We rent classroom robot sets to schools. Each set is built by pupils, driven into furniture, taken apart and sent on, and we now need a four-wheel smart robot car kit for this work.

1. We need 3,000 kits a year. This is a cheap product: cost comes before looks.
2. Pupils assemble it from ready-made units with screwdrivers and small spanners, without soldering. Our depot must be able to change a worn drive, wheel or sensor and keep the rest.
3. Assembled and ready to run, it must fit a storage tray of 280 x 190 x 145 mm and weigh no more than 700 g.
4. It must reach 0.5 m/s on a smooth floor and turn round in a lane 350 mm wide. Apart from the wheels, nothing may hang lower than 10 mm above the floor.
5. It sends live video to a tablet over Wi-Fi, 20 m away indoors. The camera must look 80 degrees left, right, up and down while the car stands still.
6. It must measure the distance to an obstacle ahead from 5 cm to 3 m, and follow our black floor tape, which is 19 mm wide.
7. One charge must last 2 hours at an average of 8 W. The batteries come out without tools, because we charge them outside the car.
8. Our lessons are written for the Arduino Uno R3. The control board must have that board's outline, fixing holes and header pattern, and a USB type B socket for our leads.
9. Wheels held still, a battery put in backward or a sensor lead in the wrong socket must do no damage. One switch must cut all battery power.
10. It is used indoors and dry, at 10 to 35 °C.

# The design

Three thousand cheap kits a year can pay for small moulds, but hardly for a large one. I therefore want flat parts from sheet, small mouldings where shape matters, and bought modules for sensing and radio. I reckon with a 640 g car: 6.3 N, or 1.6 N on each wheel if they share it evenly.

**Turning in the lane**

The lane decides the steering. With a 90 mm wheelbase and 30 degrees of lock, a steered car's rear axle runs on a radius of 90 / tan 30 = 156 mm. Its outer rear wheel runs on 156 + 69.5 = 225 mm, so it needs 450 mm before I add the tyre. I drive all four wheels instead and run the two sides against each other. The farthest point from the middle of the wheels is then a front edge of the distance sensor, 142.5 mm ahead and 21 mm aside. It sweeps a circle of 288 mm.

The price is scrubbing. With a friction of 1, each wheel needs 1.6 x 45 / 69.5 x 0.033 = 0.034 N m. A short wheelbase and a wide track keep this low: 90 and 139 mm, with 66 mm tyres.

A size 130 brushed motor turns at 11,500 rpm on 6 V. A reduction of 48 gives 240 rpm, or 0.83 m/s. The drive is rated at 0.03 N m and peaks at 0.08, so turning on the spot is short-time work. A worm would give the ratio in one step, but it locks when a pupil pushes the car. I use a crown stage, 9 to 24 teeth, which lets the motor lie along the car, then spur stages of 12 to 36, 16 to 32 and 12 to 36. Each spur pair adds up to 48 teeth at module 0.5. All three therefore fit one centre distance of 12 mm, on a steel pin and the output axle. Nylon and acetal alternate through the train, so no gear runs against its own material.

The last gear and the wheel shaft are one nylon moulding on a hardened 2 mm axle. Just outside the case the wheel load bends it with 1.6 x 19.6 + 1.6 x 33 = 84 N mm. On about 10 mm³ of flatted section, leaving out the axle, that is 8 MPa. The ABS hub presses onto the flats, where small crush ribs take up moulding error. The natural rubber tyre stretches over the rim.

**One plate that carries everything**

A moulded tub would need the largest mould in the car and a new one whenever a board moves. I take 3 mm black PET, laser-cut with every hole in one pass. Acrylic would bend less, but it can crack in a fall, and broken acrylic is sharp. Eight tabs from the same sheet drop through it and rest on their heads, and each gearmotor is bolted between two of them. The gearbox bears against the plate from below, so when the floor pushes a wheel outward with 1.6 N, the inner tab holds it with 1.6 x (20.3 + 44.5) / 20.1 = 5 N. A window in the plate gives each upper lock nut and its ring spanner room.

The boards and the battery holder stand on 6 mm posts. At the rear these lift the holder 0.5 mm clear of the tab heads. One corner of the control board stands on a headless nylon peg instead, because a screw's head would hit the socket beside it; three screws hold the board.

**Seeing the tape, the wall and the room**

Three reflective sensors look at the floor. At a pitch of 13.5 mm the outer two stand 4 mm beyond the edges of the 19 mm tape, so a drift of about 4 mm shows. They work up to about 15 mm. On 22 mm posts their lenses are 13.7 mm above the floor; 20 mm posts would leave 15.7.

For 3 m ahead I buy an ultrasonic module, since simple infrared rangers stop well short of that. It hangs under the nose on a bent PET bracket, whose lowest edge is 11.5 mm above the floor. PET suits it too, because the bracket takes the bumps and the sensor's screws cut their threads in it.

The camera could look aside by turning the car, but the brief rules that out. Two 9 g servos aim it. The pan servo stands shaft down, with its horn screwed to a base, and turns together with the two yoke halves that clamp it. The tilt servo rides on the camera holder. About 20 g at 15 mm asks 0.003 N m of a servo that gives 0.05 steadily. Looking straight up, the tilt servo passes over the pan servo with 38.3 - 6.1 - 31.5 = 0.7 mm to spare. That gap sets the height of the tilt axis. Base, yoke and holder are nylon mouldings, tough enough for tapping screws.

The head hangs on a servo spline, so a pupil who lifts it could drop the car. A claw on each yoke half therefore reaches 12.5 - 10.9 = 1.6 mm under a lip round the base, with 0.3 mm of play. The lip costs two slides in the base's mould.

**Two hours, and hands that do everything wrong**

Two hours at 8 W is 16 Wh. Four AA nickel cells of 2 Ah hold 9.6 Wh. Two 18650 lithium cells of 2.2 Ah in series hold 2 x 3.7 x 2.2 = 16.3 Wh, which is only 2% in hand, and an aged or cold pair would miss it. I therefore take protected cells of 3 Ah, of the same size and current, though they cost more: with a fifth lost, 2 x 3.7 x 3 x 0.8 = 17.8 Wh remain. The two weigh 98 g. They snap into a moulded PP holder. With an unprotected 65 mm cell the gap at the spring is 8.4 mm and the spring is 8 mm long, so such a cell makes no contact.

The control board follows the Uno R3 pattern, with its extra pair of I²C pins and its six-pin programming header. A motor board plugs onto it, then a radio adapter with a Wi-Fi core. A held motor would overheat a 0.6 A bridge, so I use bridges rated at 1.5 A that chop at 1.2 A. At 7.4 V, leaving out the converter's losses, the worst draw is 4.8 A for the motors, 1.35 A for the 5 V converter and 0.06 A for the controller. That makes 6.2 A, below the 8 A of fuse and cells. A diode guards against reversed cells, and a latching button switches everything that they feed.

Held still at 1.2 A, a 0.7 W motor would take 1.2 x 6 = 7.2 W and soon overheat. Each motor therefore has a resettable fuse that holds 0.5 A and trips at 1 A. If 1.2 A gives the peak torque, turning on the spot takes about 1.2 x 0.034 / 0.08 = 0.51 A, but only for a second or so, and such a fuse is slow. The 7.4 V supply leaves room to make up its voltage drop.

Each motor has its own lead and a two-way port of 2 mm pitch. Sensor ports have five ways at 2.5 mm, with the supply on the same pins. The motor and sensor cables drop through one window in the plate. Each motor wire is pinched between motor and strap, so that a tug doesn't reach its solder tag.

The gearmotors come closed and greased, with their wires soldered. The pupils bolt them between the tabs, stand the peg in the plate and fit the control and motor boards. The battery holder and its plug come next, because the radio adapter then covers that plug. The distance sensor, the head and the line sensor follow, then the wheels, which cover the motor screws, then the other leads, and last the cells and the antenna. To change a drive, the depot pulls its plug and its wheel and undoes two bolts.

**Against the brief**

- Volume: suits small moulds and laser cutting. Cost: not costed; the parts must be priced before moulds are ordered.
- Assembly without soldering: met. Depot exchange: met. With one cable for two motors, a single motor would mean soldering or changing the pair, so each has its own lead and port.
- Size: met, 243 x 166 x 127 mm. Mass: not shown yet. The 640 g is an estimate with only 60 g in hand, so all parts, boards and leads must be weighed before release.
- Speed: met. Even at rated torque the wheels keep about 240 x (1 - 0.03 / 0.08) = 150 rpm, or 0.52 m/s, and a smooth floor asks far less torque.
- Lane: met on paper at 288 mm. Uneven wheel loads may make the car wander as it turns, so this is to be tested.
- Floor clearance: met, 11.5 mm.
- Camera angles: 90 degrees each way as drawn, but on 20 teeth a horn can sit 360 / 20 / 2 = 9 degrees off, which leaves 81. The servos' real travel must be measured first. Steeply down the camera sees mostly the car's own deck. Wi-Fi at 20 m: to be tested.
- Distance: the module is rated for 2 to 400 cm, but it sits only 22.5 mm above the floor, so 3 m is to be tested. Tape following: to be tested on the schools' floors.
- Two hours: met on paper, since cells that have lost a fifth still hold 17.8 Wh for the 16 Wh needed. To be tested with aged and cold cells.
- Cells out without tools: met. The front one must be lifted at one end and drawn out under the antenna.
- Uno outline, fixing holes, header pattern and USB socket: met. The I²C pair and the programming header lie under the motor board, so they can be used only when it is off.
- Held wheels: the electronics are protected, and each motor has its resettable fuse. Whether it trips soon enough but never in a turn, and how hot a motor gets when it is held at less than 1 A, is to be tested. Just below 1 A it still takes far more than its 0.7 W, so the controller, which can read the motors' current, must also stop a held car. Single switch: met. Reversed cell: guarded by fuse and diode, to be tested. Misplaced sensor lead: met between the two sensor ports; the plug at the distance sensor's end has four ways and would also fit a four-way motor port, where up to 2 x 4.2 = 8.4 V from full cells would meet 5 V parts; it is 10.7 mm wide and the two-way motor ports only 5.9 mm, so they keep it out, which is to be tested. Motor plugs in each other's ports only make the car drive wrongly.
- Indoor use: met for dry rooms. Boards and gearboxes are unsealed. For 10 to 35 °C it isn't shown: the motor fuses hold less when warm, so their current at 35 °C has to be worked out.

Some weak spots stay open. The distance sensor is the foremost part, 10.5 mm ahead of the plate, and meets the wall first. It needs a bumper, which isn't in the model yet. The PET plate and tabs bend more than acrylic ones would. The car still mustn't be lifted by its head, which hangs on a servo spline: the claws are only there to stop a drop if the spline gives, and they are to be tested with a crooked pull and a jerk. Tapped plastic holes and press fits wear with each rebuild, and the camera's tape must be renewed. The brief doesn't say how many rebuilds a set must last; I have to ask, and any fit that wears out sooner must get a nut or a screw. The distance sensor's four-way plug or a motor's two-way plug can be pushed loosely into a five-way sensor socket, and the servo plugs aren't keyed; these mistakes are to be tested, and any that can do damage must be keyed out. The holder's walls will creep, so the contact force will fall with time. How much remains of the springs' 8 - 5.4 = 2.6 mm of compression has to be worked out.

design.py (build123d, millimetres) builds the pieces and their assembly, and ends with product, the parts list, where each made piece names the folder of its shop programs. Its other words: bodies: what moves as one, the first standing still; joins: how the copies of a body hold; joints: a tree, each at 0 in the pose drawn; couples: gears, screws, belts and cables; rolls: how it runs on the floor; cables: drawn only; order: each copy with the way it comes from, and how far; show: about six seconds of the product at work; along: threaded on before the wire is fixed; yearly: how many are made in a year; spec: the ratings, loads, sizes and flows of such a product; drives: what moves each axis; tools: tool points with their payload. Part 1 of 3:

FILE: design.py
"""Four-wheel camera robot car. x runs from nose to tail, z is up, the origin lies on the floor under the front axle."""
import math

from build123d import *


DRAFT, FINE_DRAFT, SHUT_OFF = 1, 0.6, 3  # degrees, on moulded walls, and where a mould's halves shut on each other
SHUT_SLOPE = math.tan(math.radians(SHUT_OFF))
M3_CLEAR, M2_CLEAR, SUNK_HEAD_D, SUNK_SCREW_L = 3.2, 2.2, 5.6, 5
TAP_D, TAP_PILOT, TAP_CLEAR, TAP_SINK = 1.7, 1.35, 1.9, 3.5  # the small tapping screws and their holes

# Wheels
TYRE_R, TYRE_W, TYRE_WALL, TYRE_SHOULDER, TYRE_STRETCH = 33, 27, 2.5, 4.5, 0.5
GROOVES, GROOVE_PITCH, GROOVE_W, GROOVE_DEPTH = 4, 4.4, 0.7, 0.7
SIPES, SIPE_W, SIPE_DEPTH, SIPE_END_R, SIPE_SLANT = 60, 0.5, 0.35, 29.5, 40
RIM_R, RIM_W, RIM_LIP_R, RIM_BORE_R, RIM_WALL, RIM_DISH, BEAD_RIB = 23, 26.4, 21.5, 18, 1.7, 4.5, 1.2
SPOKES, SPOKE_T, SPOKE_BACK = 5, 1.8, -6
CAP_R, CAP_SUNK, CAP_DIMPLE_R, CAP_WALL, HUB_BOSS_R = 7.5, 2.2, 4.8, 1.4, 4.1
WHEELBASE, TRACK, AXLE_Z = 90, 139, TYRE_R

# Gearmotor: the TT pattern. Its x points to the motor and its z to the wheel, from the split of the case
GEARBOX_Y = 40
CASE_NOSE, CASE_BACK, CASE_H, CASE_HALF, CASE_WALL, CASE_CORNER = -11.5, 27, 23, 9.4, 1.2, 4.5
CRADLE_END, CRADLE_HALF, EYE_X, EYE_W, EYE_D = 38, 8.7, -14, 5, 2.5
MOUNT_X, MOUNT_PITCH, MOUNT_D = 20.6, 17.5, 3.1
CASE_SCREW_X, CASE_SCREW_Y, CASE_SCREW_SEAT, CASE_PILOT = 24, 6.1, 3, 5.5
DOWEL_AT, DOWEL_D, DOWEL_L = 8.7, 1.6, 2.5
HOOK_X, HOOK_L, HOOK_W, HOOK_H = 31.2, 3, 4, 0.8
STRAP_W, STRAP_T, STRAP_BEND, STRAP_WEB, STRAP_HOLE = 10.6, 0.5, 1.5, 3.2, 4.2
MOTOR_D, MOTOR_FLATS, MOTOR_CAN, MOTOR_CAP, MOTOR_BOSS, MOTOR_SHAFT = 20, 15, 20, 5, 1.5, 9.5  # size 130
CAN_WALL, ARMATURE_D, ARMATURE_AT, ARMATURE_L, AIR_GAP = 0.5, 13, 5, 9, 0.3
TAG_X, TAG_Y, TAG_OUT = 22.5, 6.2, 10.5  # the motor's solder tags
SHAFT_D, SHAFT_FLATS, SHAFT_SHOULDER, SHAFT_END, SHAFT_GRIP = 5.4, 3.7, 10.1, 18.5, 5  # TT wheel shaft
JOURNAL_D, INNER_JOURNAL_D = 7, 6
PIN_D, PIN_L, AXLE_L, AXLE_GRIP = 2, 20, 35, 6.5
RUN, PRESS, LEAD_IN = 0.2, 0.04, 0.3  # play and interference on diameter of moulded fits, and the chamfer of their mouths
RIB_H, RIB_W = 0.08, 0.4  # crush ribs bring a press seat to 0.2 on diameter, twice what a moulding strays
KNURL_D, KNURL_RIDGES, PINION_BORE = 2.1, 10, 1.95  # the straight knurl of the motor's shaft

# Gear train, 24/9 x 36/12 x 32/16 x 36/12 = 48
MODULE, PRESSURE_ANGLE, BACKLASH, SHIFT = 0.5, 20, 0.05, 0.3
Z_MOTOR, Z_CROWN, Z_PINION, Z_WHEEL, Z_MID_PINION, Z_MID_WHEEL = 9, 24, 12, 36, 16, 32
PIN_X = MODULE * (Z_PINION + Z_WHEEL) / 2
CROWN_IN, CROWN_OUT, CROWN_TIP, CROWN_ROOT, CROWN_BACK = 5.9, 7.1, -1.95, -3.1, -4.3
CROWN_TOOTH = {CROWN_IN: (0.22, 0.57), CROWN_OUT: (0.12, 0.8)}  # half thickness at tip and root
FIRST_WHEEL, SECOND_WHEEL, OUTPUT_WHEEL = (-7.3, -4.7), (3.2, 5.1), (5.4, 7.8)  # faces along z
STACK_END, THRUST_FACE, GEAR_HUB_R, END_PLAY, IDLER_FOOT = 8.1, 8, 2.2, 0.15, -1.5
GATE_BOSS_X, GATE_BOSS_D = 2.9, 2
MOTOR_PINION_X, MOTOR_PINION_L = 17.3, 4.5

# Chassis
SHEET = 3
DECK_UNDER = AXLE_Z + CASE_H / 2
DECK = DECK_UNDER + SHEET
NOSE_X, WING_X, WING_Y, WAIST_Y, WING_FILLET = -87, -34, 75, 53, 5
TAIL_X, TAIL_R = 146, 10
WINDOW_X, WINDOW_W, WINDOW_L = 1.5, 15, 46
SPARE_HOLES = [(-43.5, 63, 4), (-27.3, 13.8, 3.2), (-34, 22.5, 3.2), (-20.8, 27, 3), (7.3, 30, 3.2)]  # x, y each side, diameter
TAB_W, TAB_HEAD_W, TAB_HEAD_H, TAB_FOOT, TAB_PLAY, TAB_HOLE, TAB_SLOT = 10, 14, 5.5, 4.75, 0.35, 3.4, 3.8
NUT_WINDOW_W, NUT_WINDOW_L = 9, 9.5  # room for the upper nut of each gearbox and its ring spanner
SHORT_POST, POST_STUD, POST_HEX = 6, 6, 5
PEG_D, PEG_END_D = 4.4, 3
LONG_POST = 22

# Micro servo, 9 g pattern. Its origin is the tip of the spline, z runs to the bottom of the case and x along the case
SERVO_L, SERVO_W, SERVO_H, SERVO_END = 23, 12.2, 29, -6.5
SPLINE_D, SPLINE_TEETH, SPLINE_L, SERVO_FACE = 4.8, 20, 3.2, 7.5
EAR_Z, EAR_T, EAR_SPAN, EAR_PITCH, COVER_Z = 11, 2.4, 32, 28, 25  # the lead leaves at the seam of the bottom cover
SERVO_MID = SERVO_END + SERVO_L / 2
HORN_HUB_D, HORN_H, HORN_T, HORN_FLOOR, HORN_ARM, HORN_TIP_D = 7, 4, 1.5, 1, 13.5, 4
HORN_LEAN = math.degrees(math.acos((HORN_HUB_D - HORN_TIP_D) / 2 / HORN_ARM))
CROSS_SPAN, CROSS_W, CROSS_SCREW_R, CROSS_BOSS_D, CROSS_BOSS_H = 16.4, 4.4, 6, 3.8, 3.5

# Head. Base and yoke are measured from the pan axis at deck level, the camera holder from the tilt axis
PAN_X = -44.5
BASE_X, BASE_L, BASE_W, BASE_T, BASE_FLOOR = -4.7, 32, 36.6, 2.6, 1.5
BASE_PITCH_X, BASE_PITCH_Y, BASE_SINK_D, BASE_SEAT = 26.6, 31, 4.2, 1.3
RING_D, RING_H, RING_WALL = 21, 9.4, 1.4
RING_LIP_R, RING_LIP_T = 12.5, 1.4  # the yoke's claws reach under this lip
CLAW_L, CLAW = 12, [(-9.5, 11.7), (-12.9, 11.6), (-12.9, 7.7), (-10.9, 7.6), (-10.9, 6), (-14.5, 6.1), (-14.5, 13.6), (-9.5, 13.7)]  # y, z on the left
PAN_ACCESS_D = 17
PAN_SERVO_Z = BASE_FLOOR + HORN_FLOOR
YOKE_FRONT, YOKE_BACK, YOKE_BOTTOM, YOKE_TOP, YOKE_HALF, YOKE_WALL = -14.2, 24, 11.7, 21.4, 10, 2
SHOULDER_LOW, SHOULDER_HIGH, ARM_IN, ARM_OUT = 20.5, 25.7, 13.8, 16.3
SHOULDER_FOOT, SEAM_TOP = 7.5, YOKE_TOP - 0.15  # the top of the box rises 3 degrees from the seam to the shoulder
ARM_BACK = [(18.3, SHOULDER_HIGH), (15.6, 29.1), (-5.5, 39.5)]
ARM_WINDOW = [(-9.2, 28.8, 0.5), (7.8, 28.8, 0.4), (-4.3, 34.5, 0.5), (-9.2, 34.5, 0.5)]
YOKE_SCREW_PITCH, YOKE_SCREW_Z, YOKE_SCREW_SEAT, YOKE_PILOT = 30.4, 18.6, 4.5, 6
SPIGOT_D, SPIGOT_L, SEAT_PLAY, SEAT_GRIP = 3.1, 1.4, 0.15, 0.1  # the spigots between the halves; the servo's room a side, and how far ribs reach into it
GUIDE_X, GUIDE_W, GUIDE_Z, GUIDE_T, GUIDE_GAP = -4.5, 3, 27, 1.5, 0.5  # the finger over the pan servo's lead
BRACE_PITCH, BRACE_T, BRACE_H = 15, 1.2, 3  # two braces under the right shoulder
TILT_X, TILT_Z, TILT_SERVO_Y = -18, 38.3, 15.7
PIVOT_D, PIVOT_NOSE_R, HORN_NOSE_R, HORN_DROOP = 4, 3, 5, 6
HOLDER_Y, HOLDER_BACK, HOLDER_T, HOLDER_TOP, HOLDER_LOW, HOLDER_CORNER = -2.5, -6.2, 1.6, 27, -2.5, 8
TONGUE_LEFT, TONGUE_RIGHT, TONGUE_END = -12.3, 8, -10
CLIP_Z, CLIP_H, CLIP_L, CLIP_RAMP, CLIP_TIP = 7.2, 15.5, 9.4, 3, 0.8
SLOT_W, SLOT_LOW, SLOT_TOP = 1.5, 3, 21
PRONG_Y, PRONG_W, PRONG_L, PRONG_T, PRONG_ZS = -11, 2, 1.5, 0.9, (-8.5, -6.3)
EYE_R, GUSSET_TOP, LUG_R, LUG_T, LUG_HEEL = 3.9, 8.5, 2.2, 3.6, -4
CAMERA, CAMERA_T, CAMERA_HOLES, TAPE_T, CAMERA_SOCKET_Y = 28, 1.2, 23, 0.2, -6.5
CAMERA_Z = 10.6
HOLDER_FRONT = HOLDER_BACK - HOLDER_T
HOLDER_HALF = CAMERA / 2 + RUN + HOLDER_T

# Ranger, HC-SR04 pattern, and its bracket
BRACKET_X, BRACKET_BACK, BRACKET_W, BRACKET_SCREW_X, BRACKET_SCREW_Y = -89.7, -72, 48, -78.3, 7.3
BRACKET_BEND = SHEET  # inner radius of the hot bend
CAN_D, CAN_L, CAN_PITCH, CAN_Z, CAN_RIM = 16, 12, 26, 22.5, 1.2
RANGER_W, RANGER_H, RANGER_SOCKET_Z, RANGER_HOLE_IN = 45, 20, 6.5, 1.7
RANGER_SPACER_D, RANGER_PILOT, RANGER_TAIL = 4, 1.4, 1.8  # four screws hold the board from behind, and its socket's tails are cropped
LOBE_NOTCH_R = 2
LOBE_EAR_R = 2.4  # each lobe has a small ear for the ranger's lower screw

# Boards. The stack is measured from the middle of the controller's front edge; a row is pin 1's x and y, its pins and its angle
PCB, THIN_PCB, PITCH, FINE_PITCH, XH_PITCH = 1.6, 1.2, 2.54, 2, 2.5
SOCKET_H, FINE_SOCKET_H, SPACER_H, FINE_SPACER_H, TAIL = 8.5, 4.3, 2.5, 2, 2.6
POST, PINCH = 0.64, 0.04  # a square contact pin, and how far it spreads its socket
STACK_X, UNO_L, UNO_TIP, UNO_HALF, ROW_Y = 23, 66.04, 68.58, 26.67, 24.13  # Arduino Uno R3 pattern
UNO_HOLES = [(13.97, -ROW_Y), (15.24, ROW_Y), (66.04, -19.05), (66.04, 8.89)]  # Arduino Uno R3 pattern
UNO_PEG, UNO_SCREWS = UNO_HOLES[1], [UNO_HOLES[0], *UNO_HOLES[2:]]  # a screw's head would hit the socket beside the peg
UNO_ROWS = [(27.94, -ROW_Y, 8, 0), (50.8, -ROW_Y, 6, 0), (18.8, ROW_Y, 10, 0), (45.72, ROW_Y, 8, 0)]  # Arduino Uno R3 pattern
PROGRAM_ROWS = [(63.63, -1.27, 3, 90), (66.17, -1.27, 3, 90)]  # Arduino Uno R3 pattern, the six-pin programming header
SHIELD_ROWS = [(UNO_ROWS[0][0] + 2 * PITCH, -ROW_Y, 6, 0), UNO_ROWS[1], (UNO_ROWS[2][0] + 2 * PITCH, ROW_Y, 8, 0), UNO_ROWS[3]]
SERVO_ROWS = [(24.3, -ROW_Y, 3, 0), (5.5, ROW_Y, 3, 0)]
ADAPTER_ROWS = [(x, y, n, 0) for y in (-20, 20) for x, n in ((36.8, 6), (57.8, 3))]
CORE_ROWS = [*((x, y, n, 0) for y in (-3.5, 16.5) for x, n in ((26, 10), (50.5, 4))), (22.5, -0.5, 8, 90)]
XH_ROWS = [(14.7, -5.5, 5, 90), (5.2, -9, 5, 90)]  # ranger, line sensor
MOTOR_ROWS = [(14.7, y, 2, 90) for y in (-19.3, -13.2, 10.2, 16.3)]  # front left, front right, rear left, rear right
MOTOR_FUSES = [(22, row[1] + FINE_PITCH / 2) for row in MOTOR_ROWS]
PH_H, PH_FLOOR, PH_PLUG_H, PH_PIN = 6, 2, 6, 0.5  # JST PH
BATTERY_AT, XT_PITCH, XT_W, XT_H, XT_BACK, XT_MOUTH, XT_DEPTH, XT_GRIP = (44, 0), 5, 9.9, 5.2, 4.1, 13.1, 6.4, 6  # XT30 socket and plug
BATTERY_PINS = [(0, 0, 1.9), (0, XT_PITCH, 1.9), (10, -3, 1), (10, XT_PITCH + 3, 1)]  # XT30PW: minus, plus and two lugs
JACK_AT, USB_AT, SWITCH_AT, ANTENNA_AT, CAMERA_SOCKET_AT = (10.4, -19.1), (8.8, 10.18), (7.4, -19.5), (55.5, -15), (23.4, -11)
JACK_PINS = [(0, 0, 1, 3), (-6, 0, 1, 3), (-3, -4.7, 3, 1)]  # 5.5 x 2.1 mm barrel jack: x, y and the slot's sizes
USB_PINS = [(0, 0, 0.92), (0, 2.5, 0.92), (-2, 2.5, 0.92), (-2, 0, 0.92), (-4.71, -4.77, 2.33), (-4.71, 7.27, 2.33)]  # USB type B
SWITCH_PINS = [(x, y, 0.9) for y in (-2.5, 2.5) for x in (-2, 0, 2)]
ANTENNA_PINS = [(x, y, 1) for x in (-1.9, 1.9) for y in (-1.9, 1.9)]
REFLEX_PINS = [(-2.75, -1.27, 1), (-2.75, 1.27, 1), (2.75, 1.27, 1), (2.75, -1.27, 1)]  # TCRT5000
REFLEX_CLIP_Y, REFLEX_CLIP_HOLE, REFLEX_PEG = 1.9, 2.5, (-4.65, 2.45, 1)  # TCRT5000: the holes of its two clips and its peg
XH_H, XH_FLOOR, XH_PLUG_H, XH_TAIL, SERVO_PLUG_H, SWITCH_W, SWITCH_H, BUTTON_TRAVEL = 7, 2.3, 7.5, 3.4, 9, 6.8, 6.3, 1.5
ADAPTER_L, ADAPTER_W, CORE_X, CORE_Y, CORE_L, CORE_W, PIGTAIL_AT = 46, 44, 40, 6.5, 39, 23, (56, -1)
PIGTAIL_POST_D, PIGTAIL_POST_H = 2, 1.2  # U.FL receptacle
ANTENNA_Z, ANTENNA_THREAD, ANTENNA_JACK, ANTENNA_REACH, ANTENNA_H = 3.7, 4.8, 5.5, 21, 43  # SSMA, 10-36 thread
ANTENNA_NUT_D, ANTENNA_NUT_L, ANTENNA_NUT_DEPTH, ANTENNA_STEM_D = 6, 8.5, 4, 4.2
UNO_Z = DECK + SHORT_POST
SHIELD_Z = UNO_Z + PCB + SOCKET_H + SPACER_H
ADAPTER_Z = SHIELD_Z + PCB + SOCKET_H + SPACER_H
CORE_Z = ADAPTER_Z + THIN_PCB + FINE_SOCKET_H + FINE_SPACER_H
LINE_X, LINE_L, LINE_W, LINE_CORNER, LINE_POST_X, LINE_POST_Y = -60, 20, 54, 5, 3.6, 23
LINE_ROW, REFLEX_X, REFLEX_PITCH = (5.2, -5, 5, 90), -4, 13.5
LINE_Z = DECK_UNDER - LONG_POST - PCB

# Battery holder for two 18650 cells
BATTERY_X, BATTERY_FLOOR, BATTERY_WALL, BATTERY_END = 113.5, 1.2, 1.4, 1.5
BATTERY_L, BATTERY_W = 78, 41.6
BATTERY_END_H, BATTERY_SIDE_H, BATTERY_CORNER, BATTERY_SLIT, BATTERY_SLIT_Z = 19, 14.6, 6, 1.2, 9.5
BATTERY_POST_Y, BATTERY_BOSS_H, DIVIDER_T, DIVIDER_H, DIVIDER_END, DIVIDER_GAP = 13, 2, 1.4, 15.5, 30.5, 8
CATCH, CATCH_L, CATCH_Y, CATCH_FOOT, CATCH_LIP, CATCH_TOP = 1.3, 10, 14, 12.5, 15, 17
RAMP_W, RAMP_Z, LEAD_NOTCH_W = 4, 14.7, 1.4
CELL_D, CELL_L, CELL_PITCH = 18.4, 68, 20  # an 18650 with its protection board; the springs don't reach an unprotected one of 65
CELL_Z = BATTERY_FLOOR + CELL_D / 2
EYELET_D, EYELET_HEAD_D, EYELET_HEAD_T, EYELET_RECESS_D, EYELET_RECESS = 3.3, 5.5, 0.8, 8, 0.4
EYELET_HOLE, EYELET_WALL, EYELET_ROLL_D = 3.4, 0.3, 4.4  # its rim is rolled over in the recess
LINK_T, LINK_W, LEAD_TAG_T, LEAD_TAG_W, LEAD_TAG_REACH = 0.3, 8, 0.5, 3, 7.5
LEAD_TAG_DROOPS = -15, 30  # the front tag rises toward the notch, the rear one points under the front contact
SPRING_D, SPRING_WIRE, SPRING_COILS, SPRING_FREE = 7, 0.7, 2.5, 8
CELL_ROOM = BATTERY_L / 2 - BATTERY_END
SPRING_L = 2 * CELL_ROOM - LINK_T - LEAD_TAG_T - EYELET_HEAD_T - CELL_L

LOW, HIGH = (Align.CENTER, Align.CENTER, Align.MIN), (Align.CENTER, Align.CENTER, Align.MAX)
SIDES = (-1, 1)


# Sketches that several pieces use

def outline(points, plane=Plane.XY):
    """A polygon on a plane; a third number rounds that corner."""
    with BuildSketch(plane) as sketch:
        Polygon(*[p[:2] for p in points], align=None)
        for u, v, radius in (p for p in points if len(p) == 3):
            fillet(sketch.vertices().sort_by_distance((u, v, 0))[0], radius)
    return sketch.sketch


def section(points):
    """Half a section of (radius, z), to be revolved about z."""
    return outline(points, Plane.XZ)


def window(u0, u1, v0, v1, plane=Plane.XY, radius=0):
    return outline([(u, v, radius) if radius else (u, v) for u, v in ((u0, v0), (u1, v0), (u1, v1), (u0, v1))], plane)


def polar(radius, angle, centre=(0, 0)):
    return centre[0] + radius * math.cos(math.radians(angle)), centre[1] + radius * math.sin(math.radians(angle))


def bore(diameter, mouth, end):
    """Half the section of a bore along z, with a lead-in at its mouth."""
    r = diameter / 2
    return section([(0, mouth), (r + LEAD_IN, mouth), (r, mouth + LEAD_IN), (r, end), (0, end)])


def flatted(diameter, flats, plane):
    """A circle with two flats."""
    with BuildSketch(plane) as sketch:
        Circle(diameter / 2)
        Rectangle(diameter + 1, flats, mode=Mode.INTERSECT)
    return sketch.sketch


def teeth(count, z, shift=0.0, first=0.0):
    """An involute spur gear at height z; first is where its first tooth stands, in pitches from x."""
    alpha, pitch_r = math.radians(PRESSURE_ANGLE), MODULE * count / 2
    base, root = pitch_r * math.cos(alpha), pitch_r - MODULE * (1.25 - shift)
    tip = pitch_r + MODULE * (1 + shift) - (0.05 if count < Z_PINION else 0)
    thickness = MODULE * (math.pi / 2 + 2 * shift * math.tan(alpha)) - BACKLASH

    def half(r):
        angle = math.acos(min(base / r, 1))
        return math.degrees(thickness / (2 * pitch_r) + math.tan(alpha) - alpha - math.tan(angle) + angle)

    start = max(base, root)
    flank = [start, start + 0.4 * (tip - start), tip]
    with BuildSketch(Plane.XY.offset(z)) as sketch:
        with BuildLine():
            for k in range(count):
                middle, following = (k + first) * 360 / count, (k + first + 1) * 360 / count
                rising, falling = [polar(r, middle - half(r)) for r in flank], [polar(r, middle + half(r)) for r in flank[::-1]]
                ThreePointArc(*rising)
                Line(rising[-1], falling[0])
                ThreePointArc(*falling)
                floor = [polar(root, middle + half(start)), polar(root, following - half(start))] if root < start else []
                Polyline(falling[-1], *floor, polar(start, following - half(start)))
        make_face()
    return sketch.sketch


def serration(diameter, count, depth, z):
    return outline([polar(diameter / 2 - depth * (k % 2), k * 180 / count) for k in range(2 * count)], Plane.XY.offset(z))


def spline(z):
    """The serration of the servo's output."""
    return serration(SPLINE_D, SPLINE_TEETH, 0.25, z)


def crush_ribs(feet, z, height=RIB_H):
    """Ribs on the wall of a seat; a foot is x, y and the angle at which its rib points."""
    with BuildSketch(Plane.XY.offset(z)) as sketch:
        with Locations(*[Pos(x, y) * Rot(0, 0, angle) for x, y, angle in feet]):
            Polygon((height, 0), (-height, RIB_W), (-height, -RIB_W), align=None)
    return sketch.sketch


def horn_arm(plane, more=0.0):
    """The outline of the single-arm horn, grown by more."""
    hub, tip, lean = HORN_HUB_D / 2 + more, HORN_TIP_D / 2 + more, HORN_LEAN
    with BuildSketch(plane) as sketch:
        with BuildLine():
            ThreePointArc(polar(hub, lean), (-hub, 0), polar(hub, -lean))
            Line(polar(hub, -lean), polar(tip, -lean, (HORN_ARM, 0)))
            ThreePointArc(polar(tip, -lean, (HORN_ARM, 0)), (HORN_ARM + tip, 0), polar(tip, lean, (HORN_ARM, 0)))
            Line(polar(tip, lean, (HORN_ARM, 0)), polar(hub, lean))
        make_face()
    return sketch.sketch


def horn_cross(z, more=0.0):
    """The outline of the trimmed cross horn, grown by more."""
    with BuildSketch(Plane.XY.offset(z)) as sketch:
        Circle(HORN_HUB_D / 2 + more)
        for angle in (0, 90):
            RectangleRounded(CROSS_SPAN + 2 * more, CROSS_W + 2 * more, 1.2 + more, rotation=angle)
    return sketch.sketch


def row_pins(row, pitch, drill):
    x, y, count, angle = row
    return [(*polar(k * pitch, angle, (x, y)), drill) for k in range(count)]


def pins_at(place, pins):
    return [(place[0] + x, place[1] + y, *sizes) for x, y, *sizes in pins]


def drilled(holes):
    """Round holes (x, y, diameter) and slots (x, y, length in x, length in y)."""
    with BuildSketch() as sketch:
        for x, y, *sizes in holes:
            with Locations((x, y)):
                if len(sizes) == 1:
                    Circle(sizes[0] / 2)
                else:
                    SlotOverall(max(sizes), min(sizes), rotation=90 * (sizes[1] > sizes[0]))
    return sketch.sketch


# Chassis

BASE_SCREWS = [(BASE_X + i * BASE_PITCH_X / 2, j * BASE_PITCH_Y / 2) for i in SIDES for j in SIDES]
SHORT_POSTS = [*((STACK_X + x, y) for x, y in UNO_SCREWS), *((BATTERY_X, s * BATTERY_POST_Y) for s in SIDES)]
PEG_AT = (STACK_X + UNO_PEG[0], UNO_PEG[1])
LONG_POSTS = [(LINE_X + LINE_POST_X, s * LINE_POST_Y) for s in SIDES]
BRACKET_SCREWS = [(BRACKET_SCREW_X, s * BRACKET_SCREW_Y) for s in SIDES]
RANGER_SCREWS = [(i * (RANGER_W / 2 - RANGER_HOLE_IN), j * (RANGER_H / 2 - RANGER_HOLE_IN)) for i in SIDES for j in SIDES]  # across and up from the middle of the board
CORNERS = {"front left": (0, -1), "front right": (0, 1), "rear left": (WHEELBASE, -1), "rear right": (WHEELBASE, 1)}


def make_chassis_plate():
    with BuildPart() as plate:
        with BuildSketch() as blank:
            with BuildLine():
                ThreePointArc((WING_X, WING_Y + 0.5), (NOSE_X, 0), (WING_X, -WING_Y - 0.5))
                Polyline((WING_X, -WING_Y - 0.5), (WING_X, -WAIST_Y), (TAIL_X, -WAIST_Y), (TAIL_X, WAIST_Y), (WING_X, WAIST_Y), (WING_X, WING_Y + 0.5))
            make_face()
            fillet(blank.vertices().group_by(Axis.X)[-1], TAIL_R)
            fillet([v for v in blank.vertices() if abs(v.X - WING_X) < 0.1 and abs(v.Y) < WING_Y], WING_FILLET)
            fillet([v for v in blank.vertices() if abs(v.Y) > WING_Y], 1.5)
            # Each gearbox has a slot for its inner tab, a window over its upper nut and a notch in the edge for its outer tab
            for x, side in CORNERS.values():
                with Locations((x + MOUNT_X, side * (GEARBOX_Y - CASE_HALF - SHEET / 2))):
                    Rectangle(TAB_W + TAB_PLAY, SHEET + TAB_PLAY, mode=Mode.SUBTRACT)
                with Locations((x + MOUNT_X, side * (GEARBOX_Y - CASE_HALF - (SHEET + NUT_WINDOW_L) / 2))):
                    RectangleRounded(NUT_WINDOW_W, SHEET + NUT_WINDOW_L, SHEET / 2, mode=Mode.SUBTRACT)
                with Locations((x + MOUNT_X, side * (GEARBOX_Y + CASE_HALF + SHEET))):
                    Rectangle(TAB_W + TAB_PLAY, 2 * SHEET + TAB_PLAY, mode=Mode.SUBTRACT)
            with Locations((WINDOW_X, 0)):
                RectangleRounded(WINDOW_W, WINDOW_L, WINDOW_W / 3, mode=Mode.SUBTRACT)
        extrude(amount=SHEET)
        holes = [(x, y, M3_CLEAR) for x, y in SHORT_POSTS + LONG_POSTS + BRACKET_SCREWS + [PEG_AT]]
        holes += [(PAN_X + x, y, M2_CLEAR) for x, y in BASE_SCREWS] + [(PAN_X, 0, PAN_ACCESS_D)]
        holes += [(x, side * y, d) for x, y, d in SPARE_HOLES for side in SIDES]
        extrude(drilled(holes), amount=SHEET, mode=Mode.SUBTRACT)
    return plate.part


def make_board_peg():
    """Turned from nylon rod. It stands in the plate, under the corner of the controller that has no screw."""
    body, end, top = PEG_D / 2, PEG_END_D / 2, SHORT_POST + PCB
    with BuildPart() as peg:
        revolve(section([(0, 0.2 - SHEET), (end, 0.2 - SHEET), (end, 0), (body, 0), (body, SHORT_POST), (end, SHORT_POST), (end, top), (0, top)]), Axis.Z)
    return peg.part


def make_motor_tab():
    """Its origin is level with the axle. The gearbox hangs in the round hole at the foot, so its lock nuts need only 0.1 N m."""
    foot, neck = -MOUNT_PITCH / 2 - TAB_FOOT, DECK - AXLE_Z
    right = [(TAB_W / 2, foot, 1.5), (TAB_W / 2, neck), (TAB_HEAD_W / 2, neck), (TAB_HEAD_W / 2, neck + TAB_HEAD_H, 1)]
    with BuildPart() as tab:
        extrude(outline(right + [(-x, *rest) for x, *rest in right[::-1]]), amount=SHEET)
        extrude(drilled([(0, -MOUNT_PITCH / 2, TAB_HOLE), (0, MOUNT_PITCH / 2, M3_CLEAR, TAB_SLOT)]), amount=SHEET, mode=Mode.SUBTRACT)
    return tab.part


def make_ranger_bracket():
    """Its origin is the middle of the corner between its front and its top."""
    flange, can_z, lobe = BRACKET_BACK - BRACKET_X, CAN_Z - DECK_UNDER, (BRACKET_W - CAN_PITCH) / 2
    profile = [(0, 0, BRACKET_BEND + SHEET), (0, can_z), (SHEET, can_z), (SHEET, -SHEET, BRACKET_BEND), (flange, -SHEET), (flange, 0)]
    with BuildPart() as bracket:
        extrude(outline(profile, Plane.XZ), amount=BRACKET_W / 2, both=True)
        with BuildSketch(Plane.YZ):
            with Locations(*[(side * CAN_PITCH / 2, can_z) for side in SIDES]):
                Circle(lobe)
            with Locations(*[(y, can_z + z) for y, z in RANGER_SCREWS if z < 0]):
                Circle(LOBE_EAR_R)
        extrude(amount=SHEET)
        with BuildSketch(Plane.YZ):
            with Locations((0, can_z)):
                Circle(LOBE_NOTCH_R)
            with Locations(*[(side * CAN_PITCH / 2, can_z) for side in SIDES]):
                Circle((CAN_D + RUN) / 2)
            with Locations(*[(y, can_z + z) for y, z in RANGER_SCREWS]):
                Circle(RANGER_PILOT / 2)
        extrude(amount=SHEET, mode=Mode.SUBTRACT)
        extrude(drilled([(x - BRACKET_X, y, M3_CLEAR) for x, y in BRACKET_SCREWS]), amount=-SHEET, mode=Mode.SUBTRACT)
    return bracket.part


# Wheel; its origin is the middle of the tyre, z points outward

HUB_BOSS_END = GEARBOX_Y + SHAFT_SHOULDER - TRACK / 2


def make_wheel_hub():
    face, cap = RIM_W / 2, RIM_W / 2 - CAP_SUNK
    bead, dish, bore = TYRE_W / 2 - TYRE_WALL - 0.3, face - RIM_DISH, RIM_BORE_R + 0.3
    outer = [(RIM_BORE_R + RIM_WALL, dish - 1.5), (RIM_R + BEAD_RIB, bead - 1.3), (RIM_R + BEAD_RIB, bead - 0.3), (RIM_R, bead), (RIM_R, face)]
    inner = [(RIM_LIP_R, face), (RIM_LIP_R - 0.3, face - 1), (bore, dish)]
    half, cup = outer + inner, CAP_R - CAP_WALL
    with BuildPart() as hub:
        # Five deep spokes, dished toward the rim
        with BuildPart():
            with BuildSketch(Plane.XY.offset(SPOKE_BACK)):
                with PolarLocations((CAP_R - 1 + RIM_BORE_R + 1) / 2, SPOKES, start_angle=90):
                    Rectangle(RIM_BORE_R - CAP_R + 2, SPOKE_T + 0.3)
            extrude(amount=cap - SPOKE_BACK, taper=FINE_DRAFT)
            revolve(section([(CAP_R - 1, cap - 0.4), (RIM_R, dish - 1.5), (RIM_R, face), (CAP_R - 1, face)]), Axis.Z, mode=Mode.SUBTRACT)
        # Rim with a rib behind each bead of the tyre
        revolve(section([*half, (RIM_BORE_R, SPOKE_BACK), *[(r, -z) for r, z in half[::-1]]]), Axis.Z)
        # Centre cap, hollow from behind, and the boss that reaches the gearbox
        revolve(section([(0, cap - 0.8), (CAP_DIMPLE_R - 0.6, cap - 0.8), (CAP_DIMPLE_R, cap), (CAP_R, cap, 0.5), (CAP_R + 0.3, SPOKE_BACK),
                         (cup + 0.3, SPOKE_BACK), (cup, cap - 2.4), (HUB_BOSS_R + 0.2, cap - 2.4), (HUB_BOSS_R - 0.2, HUB_BOSS_END), (0, HUB_BOSS_END)]), Axis.Z)
        # Seat for the TT shaft, 5.4 across and 3.7 over its flats, with two crush ribs on each flat and a lead-in; the boss is cored beyond it
        seat = SHAFT_END - SHAFT_SHOULDER + 0.3
        across, flats = SHAFT_D - PRESS, SHAFT_FLATS - PRESS
        extrude(flatted(across, flats, Plane.XY.offset(HUB_BOSS_END)), amount=SHAFT_GRIP, mode=Mode.SUBTRACT)
        extrude(flatted(across, flats, Plane.XY.offset(HUB_BOSS_END + SHAFT_GRIP)), amount=seat - SHAFT_GRIP, taper=FINE_DRAFT, mode=Mode.SUBTRACT)
        extrude(crush_ribs([(i * flats / 3, j * flats / 2, -90 * j) for i in SIDES for j in SIDES], HUB_BOSS_END), amount=seat)
        extrude(flatted(SHAFT_D + 0.7, SHAFT_FLATS + 0.7, Plane.XY.offset(HUB_BOSS_END)), amount=0.6, taper=45, mode=Mode.SUBTRACT)
        with Locations((0, 0, HUB_BOSS_END + seat)):
            Cone(1.75, 1.5, cap - 2.4 - HUB_BOSS_END - seat, align=LOW, mode=Mode.SUBTRACT)
    return hub.part


def make_tyre():
    side, bead = TYRE_W / 2, RIM_R - TYRE_STRETCH
    inside_r, inside = TYRE_R - TYRE_WALL, side - TYRE_WALL
    half = [(inside_r, inside, TYRE_SHOULDER - TYRE_WALL), (bead, inside - 0.2), (bead, side - 0.3), (bead + 2.5, side), (TYRE_R, side, TYRE_SHOULDER)]
    floor_r, floor_z = TYRE_R - SIPE_DEPTH, side - SIPE_DEPTH
    with BuildPart() as tyre:
        revolve(section([*half, *[(r, -z, *rest) for r, z, *rest in half[::-1]]]), Axis.Z)
        for k in range(GROOVES):
            z = (k - (GROOVES - 1) / 2) * GROOVE_PITCH
            revolve(window(TYRE_R - GROOVE_DEPTH, TYRE_R + 1, z - GROOVE_W / 2, z + GROOVE_W / 2, Plane.XZ), Axis.Z, mode=Mode.SUBTRACT)
        # One pitch of the tread: a sipe over each shoulder and a slanted one across the centre rib
        with BuildPart(mode=Mode.PRIVATE) as pitch:
            extrude(window(SIPE_END_R, TYRE_R + 1, GROOVE_PITCH / 2, side + 1, Plane.XZ), amount=SIPE_W / 2, both=True)
            extrude(section([(0, 0), (floor_r, 0), (floor_r, floor_z, TYRE_SHOULDER - SIPE_DEPTH), (0, floor_z)]), amount=SIPE_W, both=True, mode=Mode.SUBTRACT)
            mirror(about=Plane.XY)
            with Locations(Pos(*polar(TYRE_R, 180 / SIPES)) * Rot(0, 0, 180 / SIPES) * Rot(SIPE_SLANT, 0, 0)):
                Box(2 * SIPE_DEPTH, SIPE_W, GROOVE_PITCH / math.cos(math.radians(SIPE_SLANT)))
        with PolarLocations(0, SIPES):
            add(pitch.part, mode=Mode.SUBTRACT)
    return tyre.part


# Gearmotor

CASE_SCREWS = [(CASE_SCREW_X, side * CASE_SCREW_Y) for side in SIDES]
DOWELS = [(-DOWEL_AT, side * DOWEL_AT) for side in SIDES]


def motor_room():
    """The bed of the size 130 motor, 20 across and 15 over its flats, in one half."""
    with BuildPart() as room:
        extrude(flatted(MOTOR_D + RUN, MOTOR_FLATS + RUN, Plane.YZ.offset(CASE_BACK - 1)), amount=CRADLE_END - CASE_BACK + 1.2)
        extrude(window(CASE_BACK - 0.08, CASE_BACK + MOTOR_CAN, -CASE_H, CASE_H), amount=CASE_HALF, taper=FINE_DRAFT, mode=Mode.INTERSECT)
    return room.part


def case_half(journal, screw_hole, screw_depth):
    """What both halves of the gear case share. The split is at z = 0."""
    side, room, roof = CASE_H / 2, CASE_H / 2 - CASE_WALL, CASE_HALF - CASE_WALL
    nose, throat = CASE_NOSE + CASE_WALL, 3.4
    wall = [(nose, 5, 1), (-5, room, 1), (MOUNT_X - 2.8, room, 0.6), (MOUNT_X - 2.6, 7.3, 1), (MOUNT_X + 0.5, throat, 1), (CASE_BACK - 1.6, throat, 0.6)]
    with BuildPart() as half:
        extrude(outline([(CASE_NOSE, -side, CASE_CORNER), (CASE_BACK, -side), (CASE_BACK, side), (CASE_NOSE, side, CASE_CORNER)]), amount=CASE_HALF, taper=FINE_DRAFT)
        # Cradle for the motor, with the hook that takes the strap
        with BuildPart():
            extrude(flatted(CASE_H - 0.2, 2 * CRADLE_HALF, Plane.YZ.offset(CASE_BACK - 1)), amount=CRADLE_END - CASE_BACK + 1)
            extrude(window(CASE_BACK - 2, CRADLE_END, -CASE_H, CASE_H), amount=CASE_HALF, taper=DRAFT, mode=Mode.INTERSECT)
        add(motor_room(), mode=Mode.SUBTRACT)
        extrude(outline([(HOOK_X, CRADLE_HALF), (HOOK_X + HOOK_L, CRADLE_HALF), (HOOK_X + 1, CRADLE_HALF + HOOK_H), (HOOK_X, CRADLE_HALF + HOOK_H)], Plane.XZ),
                amount=HOOK_W / 2, both=True)
        # Eye at the nose, collar round the shaft and the pip that holds the gear pin
        extrude(outline([(EYE_X - EYE_W / 2, -EYE_W / 2, 1), (nose, -EYE_W / 2), (nose, EYE_W / 2), (EYE_X - EYE_W / 2, EYE_W / 2, 1)]), amount=CASE_WALL)
        with Locations((0, 0, roof)):
            Cylinder(journal / 2 + CASE_WALL, CASE_WALL + 0.5, align=LOW)
        with Locations((PIN_X, 0, roof)):
            Cylinder(GEAR_HUB_R, PIN_L / 2 + END_PLAY + 1 - roof, align=LOW)
        # Room for the gears, and the seat of the motor's front boss
        with BuildPart(mode=Mode.SUBTRACT) as pocket:
            extrude(outline([(x, -y, r) for x, y, r in wall] + wall[::-1]), amount=roof)
            draft(pocket.faces().sort_by(Axis.Z)[1:-1], Plane.XY, FINE_DRAFT)
        with Locations(Plane.YZ.offset(CASE_BACK)):
            Cylinder(3.05, 4, mode=Mode.SUBTRACT)
        revolve(bore(journal + RUN, roof, PIN_L), Axis.Z, mode=Mode.SUBTRACT)
        extrude(drilled([(EYE_X, 0, EYE_D)]), amount=CASE_WALL, mode=Mode.SUBTRACT)
        # Holes for the two M3 screws, with the corner behind each cored out
        for s in SIDES:
            with Locations((MOUNT_X, s * MOUNT_PITCH / 2)):
                Cone(MOUNT_D / 2 + 0.1, MOUNT_D / 2, CASE_HALF, align=LOW, mode=Mode.SUBTRACT)
            extrude(window(MOUNT_X + 2.5, CASE_BACK - CASE_WALL, *sorted((s * (room - 1.7), s * room))), amount=roof, taper=FINE_DRAFT, mode=Mode.SUBTRACT)
        with BuildPart(mode=Mode.PRIVATE) as pin_seat:
            revolve(bore(PIN_D + 0.04, roof, PIN_L / 2 + END_PLAY), Axis.Z)
        with Locations((PIN_X, 0)):
            add(pin_seat.part, mode=Mode.SUBTRACT)
        with Locations(*CASE_SCREWS):
            Cylinder(screw_hole / 2, screw_depth, align=LOW, mode=Mode.SUBTRACT)
            with Locations((0, 0, screw_depth)):
                Cone(TAP_SINK / 2 - 0.05, TAP_SINK / 2 + 0.05, CASE_HALF - screw_depth, align=LOW, mode=Mode.SUBTRACT)
    return half.part


def make_outer_case():
    with BuildPart() as case:
        add(case_half(JOURNAL_D, TAP_PILOT, CASE_PILOT))
        with Locations(*DOWELS):
            Cone(DOWEL_D / 2 - 0.1, DOWEL_D / 2, DOWEL_L, align=HIGH)
    return case.part


def make_inner_case():
    with BuildPart() as case:
        add(case_half(INNER_JOURNAL_D, TAP_CLEAR, CASE_SCREW_SEAT))
        with Locations(*DOWELS):
            Cone(DOWEL_D / 2 + 0.05, DOWEL_D / 2 - 0.1, 2 * DOWEL_L, align=LOW, mode=Mode.SUBTRACT)
    return case.part


def make_motor_pinion():
    with BuildPart() as pinion:
        extrude(teeth(Z_MOTOR, 0, SHIFT), amount=MOTOR_PINION_L)
        Cylinder(PINION_BORE / 2, MOTOR_PINION_L, align=LOW, mode=Mode.SUBTRACT)
        with Locations((0, 0, MOTOR_PINION_L)):
            Cone(PINION_BORE / 2, PINION_BORE / 2 + 0.2, LEAD_IN, align=HIGH, mode=Mode.SUBTRACT)
    return pinion.part


def make_crown_gear():
    """Turns on the pin. The motor's pinion drives its crown."""
    with BuildPart() as gear:
        extrude(teeth(Z_PINION, -STACK_END, SHIFT, 0.5), amount=STACK_END + CROWN_BACK)
        revolve(section([(0, CROWN_BACK), (CROWN_OUT + 0.1, CROWN_BACK), (CROWN_OUT + 0.1, CROWN_ROOT), (GEAR_HUB_R, CROWN_ROOT), (GEAR_HUB_R - 0.1, 0),
                         (0, 0)]), Axis.Z)
        with BuildPart(mode=Mode.PRIVATE) as tooth:
            loft([outline([(-root, CROWN_ROOT), (root, CROWN_ROOT), (tip, CROWN_TIP), (-tip, CROWN_TIP)], Plane.YZ.offset(r))
                  for r, (tip, root) in CROWN_TOOTH.items()], ruled=True)
        with PolarLocations(0, Z_CROWN, start_angle=180 / Z_CROWN):
            add(tooth.part)
        revolve(bore(PIN_D + RUN, -STACK_END, 0), Axis.Z, mode=Mode.SUBTRACT)
    return gear.part


def make_idler_gear():
    """Turns loose on the output axle."""
    foot, top = IDLER_FOOT, OUTPUT_WHEEL[0] - END_PLAY
    with BuildPart() as gear:
        extrude(teeth(Z_WHEEL, FIRST_WHEEL[0], -SHIFT), amount=FIRST_WHEEL[1] - FIRST_WHEEL[0])
        extrude(teeth(Z_MID_PINION, foot), amount=SECOND_WHEEL[1] - foot)
        collar = MODULE * (Z_MID_PINION / 2 + 1) + 0.02
        revolve(section([(0, FIRST_WHEEL[1]), (collar + 0.04, FIRST_WHEEL[1]), (collar, foot), (GEAR_HUB_R, foot), (GEAR_HUB_R, top), (0, top)]), Axis.Z)
        revolve(section([(GEAR_HUB_R, FIRST_WHEEL[0]), (collar - 0.9, FIRST_WHEEL[0]), (collar - 1.1, foot - 1), (GEAR_HUB_R + 0.1, foot - 1)]), Axis.Z,
                mode=Mode.SUBTRACT)
        revolve(bore(PIN_D + RUN, FIRST_WHEEL[0], top), Axis.Z, mode=Mode.SUBTRACT)
    return gear.part


def make_third_gear():
    """Turns on the pin, over the crown gear."""
    with BuildPart() as gear:
        extrude(teeth(Z_MID_WHEEL, SECOND_WHEEL[0], 0, 0.5), amount=SECOND_WHEEL[1] - SECOND_WHEEL[0])
        extrude(teeth(Z_PINION, SECOND_WHEEL[1], SHIFT, 0.5), amount=STACK_END - SECOND_WHEEL[1])
        with Locations((0, 0, END_PLAY)):
            Cone(GEAR_HUB_R - 0.1, GEAR_HUB_R, SECOND_WHEEL[0] - END_PLAY, align=LOW)
            # A boss beside the hub takes the gate, so that its stub runs clear of the crown gear's thrust face
            with Locations((GATE_BOSS_X, 0)):
                Cone(GATE_BOSS_D / 2, GATE_BOSS_D / 2 + 0.1, SECOND_WHEEL[0] - END_PLAY, align=LOW)
        revolve(bore(PIN_D + RUN, END_PLAY, STACK_END), Axis.Z, mode=Mode.SUBTRACT)
    return gear.part


def shaft_end(journal):
    """A journal and the flatted TT wheel shaft, 5.4 across and 3.7 over the flats, from the case's inner face outward."""
    with BuildPart() as shaft:
        extrude(flatted(SHAFT_D, SHAFT_FLATS, Plane.XY.offset(SHAFT_SHOULDER)), amount=SHAFT_GRIP)
        extrude(flatted(SHAFT_D, SHAFT_FLATS, Plane.XY.offset(SHAFT_SHOULDER + SHAFT_GRIP)), amount=SHAFT_END - SHAFT_SHOULDER - SHAFT_GRIP, taper=DRAFT)
        chamfer(shaft.edges().group_by(Axis.Z)[-1], 0.4)
        with Locations((0, 0, THRUST_FACE)):
            Cylinder(journal / 2, SHAFT_SHOULDER - THRUST_FACE, align=LOW)
    return shaft.part


def axle_seat(mouth):
    """The room of the steel axle, with a lead-in, three crush ribs and a vent."""
    r, grip = (PIN_D - PRESS) / 2, AXLE_L / 2 - AXLE_GRIP
    with BuildPart() as seat:
        revolve(section([(0, mouth), (r + LEAD_IN, mouth), (r + 0.05, mouth + LEAD_IN), (r, grip), (r, AXLE_L / 2), (0.7, AXLE_L / 2), (0.7, SHAFT_END),
                         (0, SHAFT_END)]), Axis.Z)
        extrude(crush_ribs([(*polar(r, angle), angle + 180) for angle in (0, 120, 240)], grip), amount=AXLE_GRIP, mode=Mode.SUBTRACT)
        with Locations((0, 0, grip)):
            Cone(r, r - 2 * RIB_H, 1, align=LOW)
    return seat.part


def make_output_gear():
    with BuildPart() as gear:
        extrude(teeth(Z_WHEEL, OUTPUT_WHEEL[0], -SHIFT), amount=OUTPUT_WHEEL[1] - OUTPUT_WHEEL[0])
        with Locations((0, 0, OUTPUT_WHEEL[1])):
            Cylinder(JOURNAL_D / 2 + 1, THRUST_FACE - OUTPUT_WHEEL[1], align=LOW)
        add(shaft_end(JOURNAL_D))
        add(axle_seat(OUTPUT_WHEEL[0]), mode=Mode.SUBTRACT)
    return gear.part


def make_inner_shaft():
    """The output's second journal and the free shaft end."""
    flange = -FIRST_WHEEL[0] + END_PLAY
    with BuildPart() as shaft:
        with Locations((0, 0, flange)):
            Cylinder(INNER_JOURNAL_D / 2 + 1, THRUST_FACE - flange, align=LOW)
        add(shaft_end(INNER_JOURNAL_D))
        add(axle_seat(flange), mode=Mode.SUBTRACT)
    return shaft.part


STRAP_END = CASE_BACK + MOTOR_CAN + MOTOR_CAP + MOTOR_BOSS
STRAP_WINDOW = (HOOK_X, HOOK_X + HOOK_L + 0.6, HOOK_W + RUN)


def make_motor_strap():
    tip, out = HOOK_X - STRAP_WEB, CRADLE_HALF + STRAP_T
    half = [(STRAP_END + STRAP_T, out, STRAP_BEND + STRAP_T), (tip, out), (tip, CRADLE_HALF), (STRAP_END, CRADLE_HALF, STRAP_BEND)]
    with BuildPart() as strap:
        extrude(outline([*half, *[(x, -z, *rest) for x, z, *rest in half[::-1]]], Plane.XZ), amount=STRAP_W / 2, both=True)
        extrude(window(*STRAP_WINDOW[:2], -STRAP_WINDOW[2] / 2, STRAP_WINDOW[2] / 2), amount=out, both=True, mode=Mode.SUBTRACT)
        with Locations(Plane.YZ.offset(STRAP_END)):
            Cylinder(STRAP_HOLE / 2, 4 * STRAP_T, mode=Mode.SUBTRACT)
    return strap.part


def make_motor_can():
    """The motor's origin is its front face; its z runs to the end cap."""
    with BuildPart() as can:
        extrude(flatted(MOTOR_D, MOTOR_FLATS, Plane.XY), amount=MOTOR_CAN)
        fillet(can.edges().group_by(Axis.Z)[0], 0.8)
        Cylinder(3, MOTOR_BOSS, align=HIGH)
        extrude(flatted(MOTOR_D - 2 * CAN_WALL, MOTOR_FLATS - 2 * CAN_WALL, Plane.XY.offset(CAN_WALL + 0.3)), amount=MOTOR_CAN, mode=Mode.SUBTRACT)
        # Two ferrite magnets
        with BuildSketch(Plane.XY.offset(ARMATURE_AT - 1.5)):
            add(flatted(MOTOR_D - CAN_WALL, MOTOR_FLATS - 3, Plane.XY))
            Circle(ARMATURE_D / 2 + AIR_GAP, mode=Mode.SUBTRACT)
        extrude(amount=ARMATURE_L + 3)
        Cylinder(PIN_D / 2 + 0.02, 3 * MOTOR_CAN, mode=Mode.SUBTRACT)
    return can.part


def make_motor_end_cap():
    with BuildPart() as cap:
        extrude(flatted(MOTOR_D, MOTOR_FLATS, Plane.XY.offset(MOTOR_CAN)), amount=MOTOR_CAP)
        with Locations((0, 0, MOTOR_CAN + MOTOR_CAP)):
            Cylinder(5, MOTOR_BOSS, align=LOW)
            Cylinder(1.9, MOTOR_BOSS + 1, align=LOW)
        with Locations((0, 0, MOTOR_CAN)):
            Cylinder(4, MOTOR_CAP - 1, align=LOW, mode=Mode.SUBTRACT)
        Cylinder(PIN_D / 2 + 0.02, 3 * MOTOR_CAN, mode=Mode.SUBTRACT)
        for side in SIDES:
            extrude(window(side * TAG_Y - 0.6, side * TAG_Y + 0.6, -TAG_OUT, -MOTOR_FLATS / 2 + 1, Plane.XY.offset(TAG_X)), amount=0.2, both=True)
    return cap.part


def make_motor_rotor():
    with BuildPart() as rotor:
        with Locations((0, 0, -MOTOR_SHAFT)):
            Cylinder(PIN_D / 2, MOTOR_SHAFT + MOTOR_CAN + MOTOR_CAP + MOTOR_BOSS + 1.5, align=LOW)
        chamfer(rotor.edges().filter_by(GeomType.CIRCLE), 0.2)
        extrude(serration(KNURL_D, KNURL_RIDGES, 0.15, 0.5 - MOTOR_SHAFT), amount=MOTOR_PINION_L - 1)
        # Three wound poles and the commutator
        with BuildSketch(Plane.XY.offset(ARMATURE_AT)):
            Circle(ARMATURE_D / 2)
            with PolarLocations(ARMATURE_D / 2, 3, start_angle=60):
                Rectangle(ARMATURE_D / 2, 1.6, mode=Mode.SUBTRACT)
        extrude(amount=ARMATURE_L)
        with Locations((0, 0, ARMATURE_AT + ARMATURE_L / 2)), PolarLocations(3.2, 3):
            Box(3.6, 5, ARMATURE_L + 5)
        with Locations((0, 0, MOTOR_CAN - 1)):
            Cylinder(1.8, MOTOR_CAP - 0.5, align=LOW)
    return rotor.part

# Head

def make_servo_case():
    half, far = SERVO_W / 2, SERVO_END + SERVO_L
    with BuildPart() as case:
        extrude(window(SERVO_END, far, -half, half, Plane.XY.offset(SERVO_FACE), 0.8), amount=SERVO_H - SERVO_FACE)
        # Seams of the gear cover and the bottom cover
        for z in (EAR_Z + EAR_T + 0.6, COVER_Z):
            with BuildSketch(Plane.XY.offset(z)):
                with Locations((SERVO_MID, 0)):
                    Rectangle(SERVO_L + 1, SERVO_W + 1)
                    RectangleRounded(SERVO_L - 0.4, SERVO_W - 0.4, 0.6, mode=Mode.SUBTRACT)
            extrude(amount=0.2, mode=Mode.SUBTRACT)
        with BuildSketch(Plane.XY.offset(EAR_Z)):
            with Locations((SERVO_MID, 0)):
                RectangleRounded(EAR_SPAN, SERVO_W, 1.5)
                with GridLocations(EAR_PITCH, 0, 2, 1):
                    Circle(1, mode=Mode.SUBTRACT)
                with GridLocations(EAR_SPAN - 1, 0, 2, 1):
                    Rectangle(2, 1, mode=Mode.SUBTRACT)
        extrude(amount=EAR_T)
        with BuildSketch(Plane.XY.offset(SPLINE_L)):
            Circle(half - 0.2)
            with Locations((half, 0)):
                Circle(2.7)
        extrude(amount=SERVO_FACE - SPLINE_L)
        Cylinder(SPLINE_D / 2 + 0.05, EAR_Z, align=LOW, mode=Mode.SUBTRACT)
        # Heads of the four long case screws
        with BuildSketch(Plane.XY.offset(SERVO_H)):
            with Locations((SERVO_MID, 0)), GridLocations(SERVO_L - 3.6, SERVO_W - 3.6, 2, 2):
                Circle(1.25)
                Circle(1, mode=Mode.SUBTRACT)
                Rectangle(1.4, 0.3)
                Rectangle(0.3, 1.4)
        extrude(amount=-0.5, mode=Mode.SUBTRACT)
    return case.part


def make_servo_output():
    with BuildPart() as output:
        extrude(spline(0), amount=SPLINE_L)
        with Locations((0, 0, SPLINE_L)):
            Cylinder(SPLINE_D / 2, EAR_Z - SPLINE_L, align=LOW)
        Cylinder(1, 5, align=LOW, mode=Mode.SUBTRACT)
    return output.part


def horn(arms, holes):
    """A horn's origin is the middle of its outer face."""
    with BuildPart() as part:
        extrude(arms, amount=HORN_T)
        Cylinder(HORN_HUB_D / 2, HORN_H, align=LOW)
        extrude(spline(HORN_FLOOR), amount=HORN_H, mode=Mode.SUBTRACT)
        extrude(drilled([(0, 0, M2_CLEAR), *holes]), amount=HORN_T, mode=Mode.SUBTRACT)
    return part.part


def make_arm_horn():
    return horn(horn_arm(Plane.XY), [(HORN_ARM - 2 * k, 0, 1) for k in range(5)])


def make_cross_horn():
    """Its arms are trimmed and their holes opened for the tapping screws."""
    return horn(horn_cross(0), [(*polar(CROSS_SCREW_R, angle), TAP_CLEAR) for angle in range(0, 360, 90)])


def make_head_base():
    inner = RING_D / 2 - RING_WALL
    with BuildPart() as base:
        with BuildSketch():
            with Locations((BASE_X, 0)):
                RectangleRounded(BASE_L, BASE_W, 2.5)
        extrude(amount=BASE_T)
        # The ring's lip holds the yoke's claws if the spline gives
        revolve(section([(inner, BASE_T), (RING_D / 2, BASE_T), (RING_D / 2, RING_H - RING_LIP_T), (RING_LIP_R, RING_H - RING_LIP_T), (RING_LIP_R, RING_H),
                         (inner + 0.15, RING_H)]), Axis.Z)
        # Seat of the cross horn, a hole for its centre screw, and two bosses for its tapping screws that hang in the plate's opening
        extrude(horn_cross(BASE_FLOOR, RUN / 2), amount=BASE_T - BASE_FLOOR, mode=Mode.SUBTRACT)
        extrude(drilled([(0, side * CROSS_SCREW_R, CROSS_BOSS_D) for side in SIDES]), amount=-CROSS_BOSS_H, taper=DRAFT)
        extrude(drilled([(0, 0, 4.6), *[(0, side * CROSS_SCREW_R, TAP_PILOT) for side in SIDES]]), amount=CROSS_BOSS_H, both=True, mode=Mode.SUBTRACT)
        with Locations(*[(x, y, BASE_T) for x, y in BASE_SCREWS]):
            CounterBoreHole(M2_CLEAR / 2, BASE_SINK_D / 2, BASE_T - BASE_SEAT)
    return base.part


YOKE_SCREWS = [(SERVO_MID + side * YOKE_SCREW_PITCH / 2, YOKE_SCREW_Z) for side in SIDES]
YOKE_INSIDE = [(-ARM_IN, SHOULDER_HIGH + 1.2), (-SHOULDER_FOOT, SEAM_TOP + SHOULDER_FOOT * SHUT_SLOPE), (0, SEAM_TOP)]  # y, z of the faces that look inward
ARM_FRONT = YOKE_FRONT + 0.25


def yoke_half(nose_r):
    """What both halves share, drawn on the left: half a box round the pan servo, a shoulder and an arm with a window."""
    flank = [(0, YOKE_BOTTOM), (-YOKE_HALF, YOKE_BOTTOM + 0.15), (-YOKE_HALF, SHOULDER_LOW), (-ARM_OUT, SHOULDER_HIGH), *YOKE_INSIDE]
    plan = [(YOKE_FRONT, 0), (ARM_FRONT, -ARM_OUT), (ARM_BACK[0][0], -ARM_OUT), (YOKE_BACK - 0.15, -YOKE_HALF), (YOKE_BACK, 0)]
    axis, ears = (TILT_X, TILT_Z), PAN_SERVO_Z + EAR_Z
    with BuildPart() as half:
        extrude(outline(flank, Plane.YZ), amount=YOKE_BACK + 1, both=True)
        extrude(outline(plan), amount=TILT_Z, dir=(0, 0, 1), mode=Mode.INTERSECT)
        with BuildSketch(Plane.XZ.offset(ARM_IN)):
            add(outline([(ARM_FRONT, SHOULDER_HIGH), *ARM_BACK, polar(nose_r, 80, axis), polar(nose_r, -90, axis), (ARM_FRONT, TILT_Z - nose_r)]))
            with Locations(axis):
                Circle(nose_r)
            add(outline(ARM_WINDOW), mode=Mode.SUBTRACT)
        extrude(amount=ARM_OUT - ARM_IN)
        # Seat of the 23 x 12.2 mm servo with a lead-in and crush ribs, slots for its ears, and a pocket that evens the wall
        front, back, depth = SERVO_END - SEAT_PLAY, SERVO_END + SERVO_L + SEAT_PLAY, SERVO_W / 2 + SEAT_PLAY
        extrude(window(front, back, YOKE_BOTTOM - 1, YOKE_TOP + 1, Plane.XZ), amount=depth, taper=FINE_DRAFT, mode=Mode.SUBTRACT)
        extrude(window(front - 0.5, back + 0.5, YOKE_BOTTOM - 1, YOKE_TOP + 1, Plane.XZ), amount=0.6, taper=45, mode=Mode.SUBTRACT)
        rib = SEAT_PLAY + SEAT_GRIP
        ends = [(x, z, angle) for x, angle in ((front, 0), (back, 180)) for z in (ears - 1, YOKE_SCREW_Z)]
        for foot in ends:
            loft([Plane.XZ * crush_ribs([foot], y, height) for y, height in ((0.8, 0.05), (2, rib - 0.03), (depth, rib))], ruled=True)
        extrude(crush_ribs([(x, -depth, 90) for x in (front + 3, back - 3)], YOKE_BOTTOM + 0.3, rib), amount=YOKE_TOP - YOKE_BOTTOM - 0.6)
        slot = window(SERVO_MID - EAR_SPAN / 2 - 0.3, SERVO_MID + EAR_SPAN / 2 + 0.3, ears - 0.1, ears + EAR_T + 0.1, Plane.XZ)
        extrude(slot, amount=YOKE_HALF - YOKE_WALL, taper=FINE_DRAFT, mode=Mode.SUBTRACT)
        extrude(window(SERVO_END + 0.5, SERVO_END + SERVO_L - 0.5, ears + 1, YOKE_TOP - 1.9, Plane.XZ), amount=YOKE_HALF - YOKE_WALL, mode=Mode.SUBTRACT)
        # A claw reaches under the lip of the base's ring
        extrude(outline(CLAW, Plane.YZ), amount=CLAW_L / 2, both=True)
    return half.part
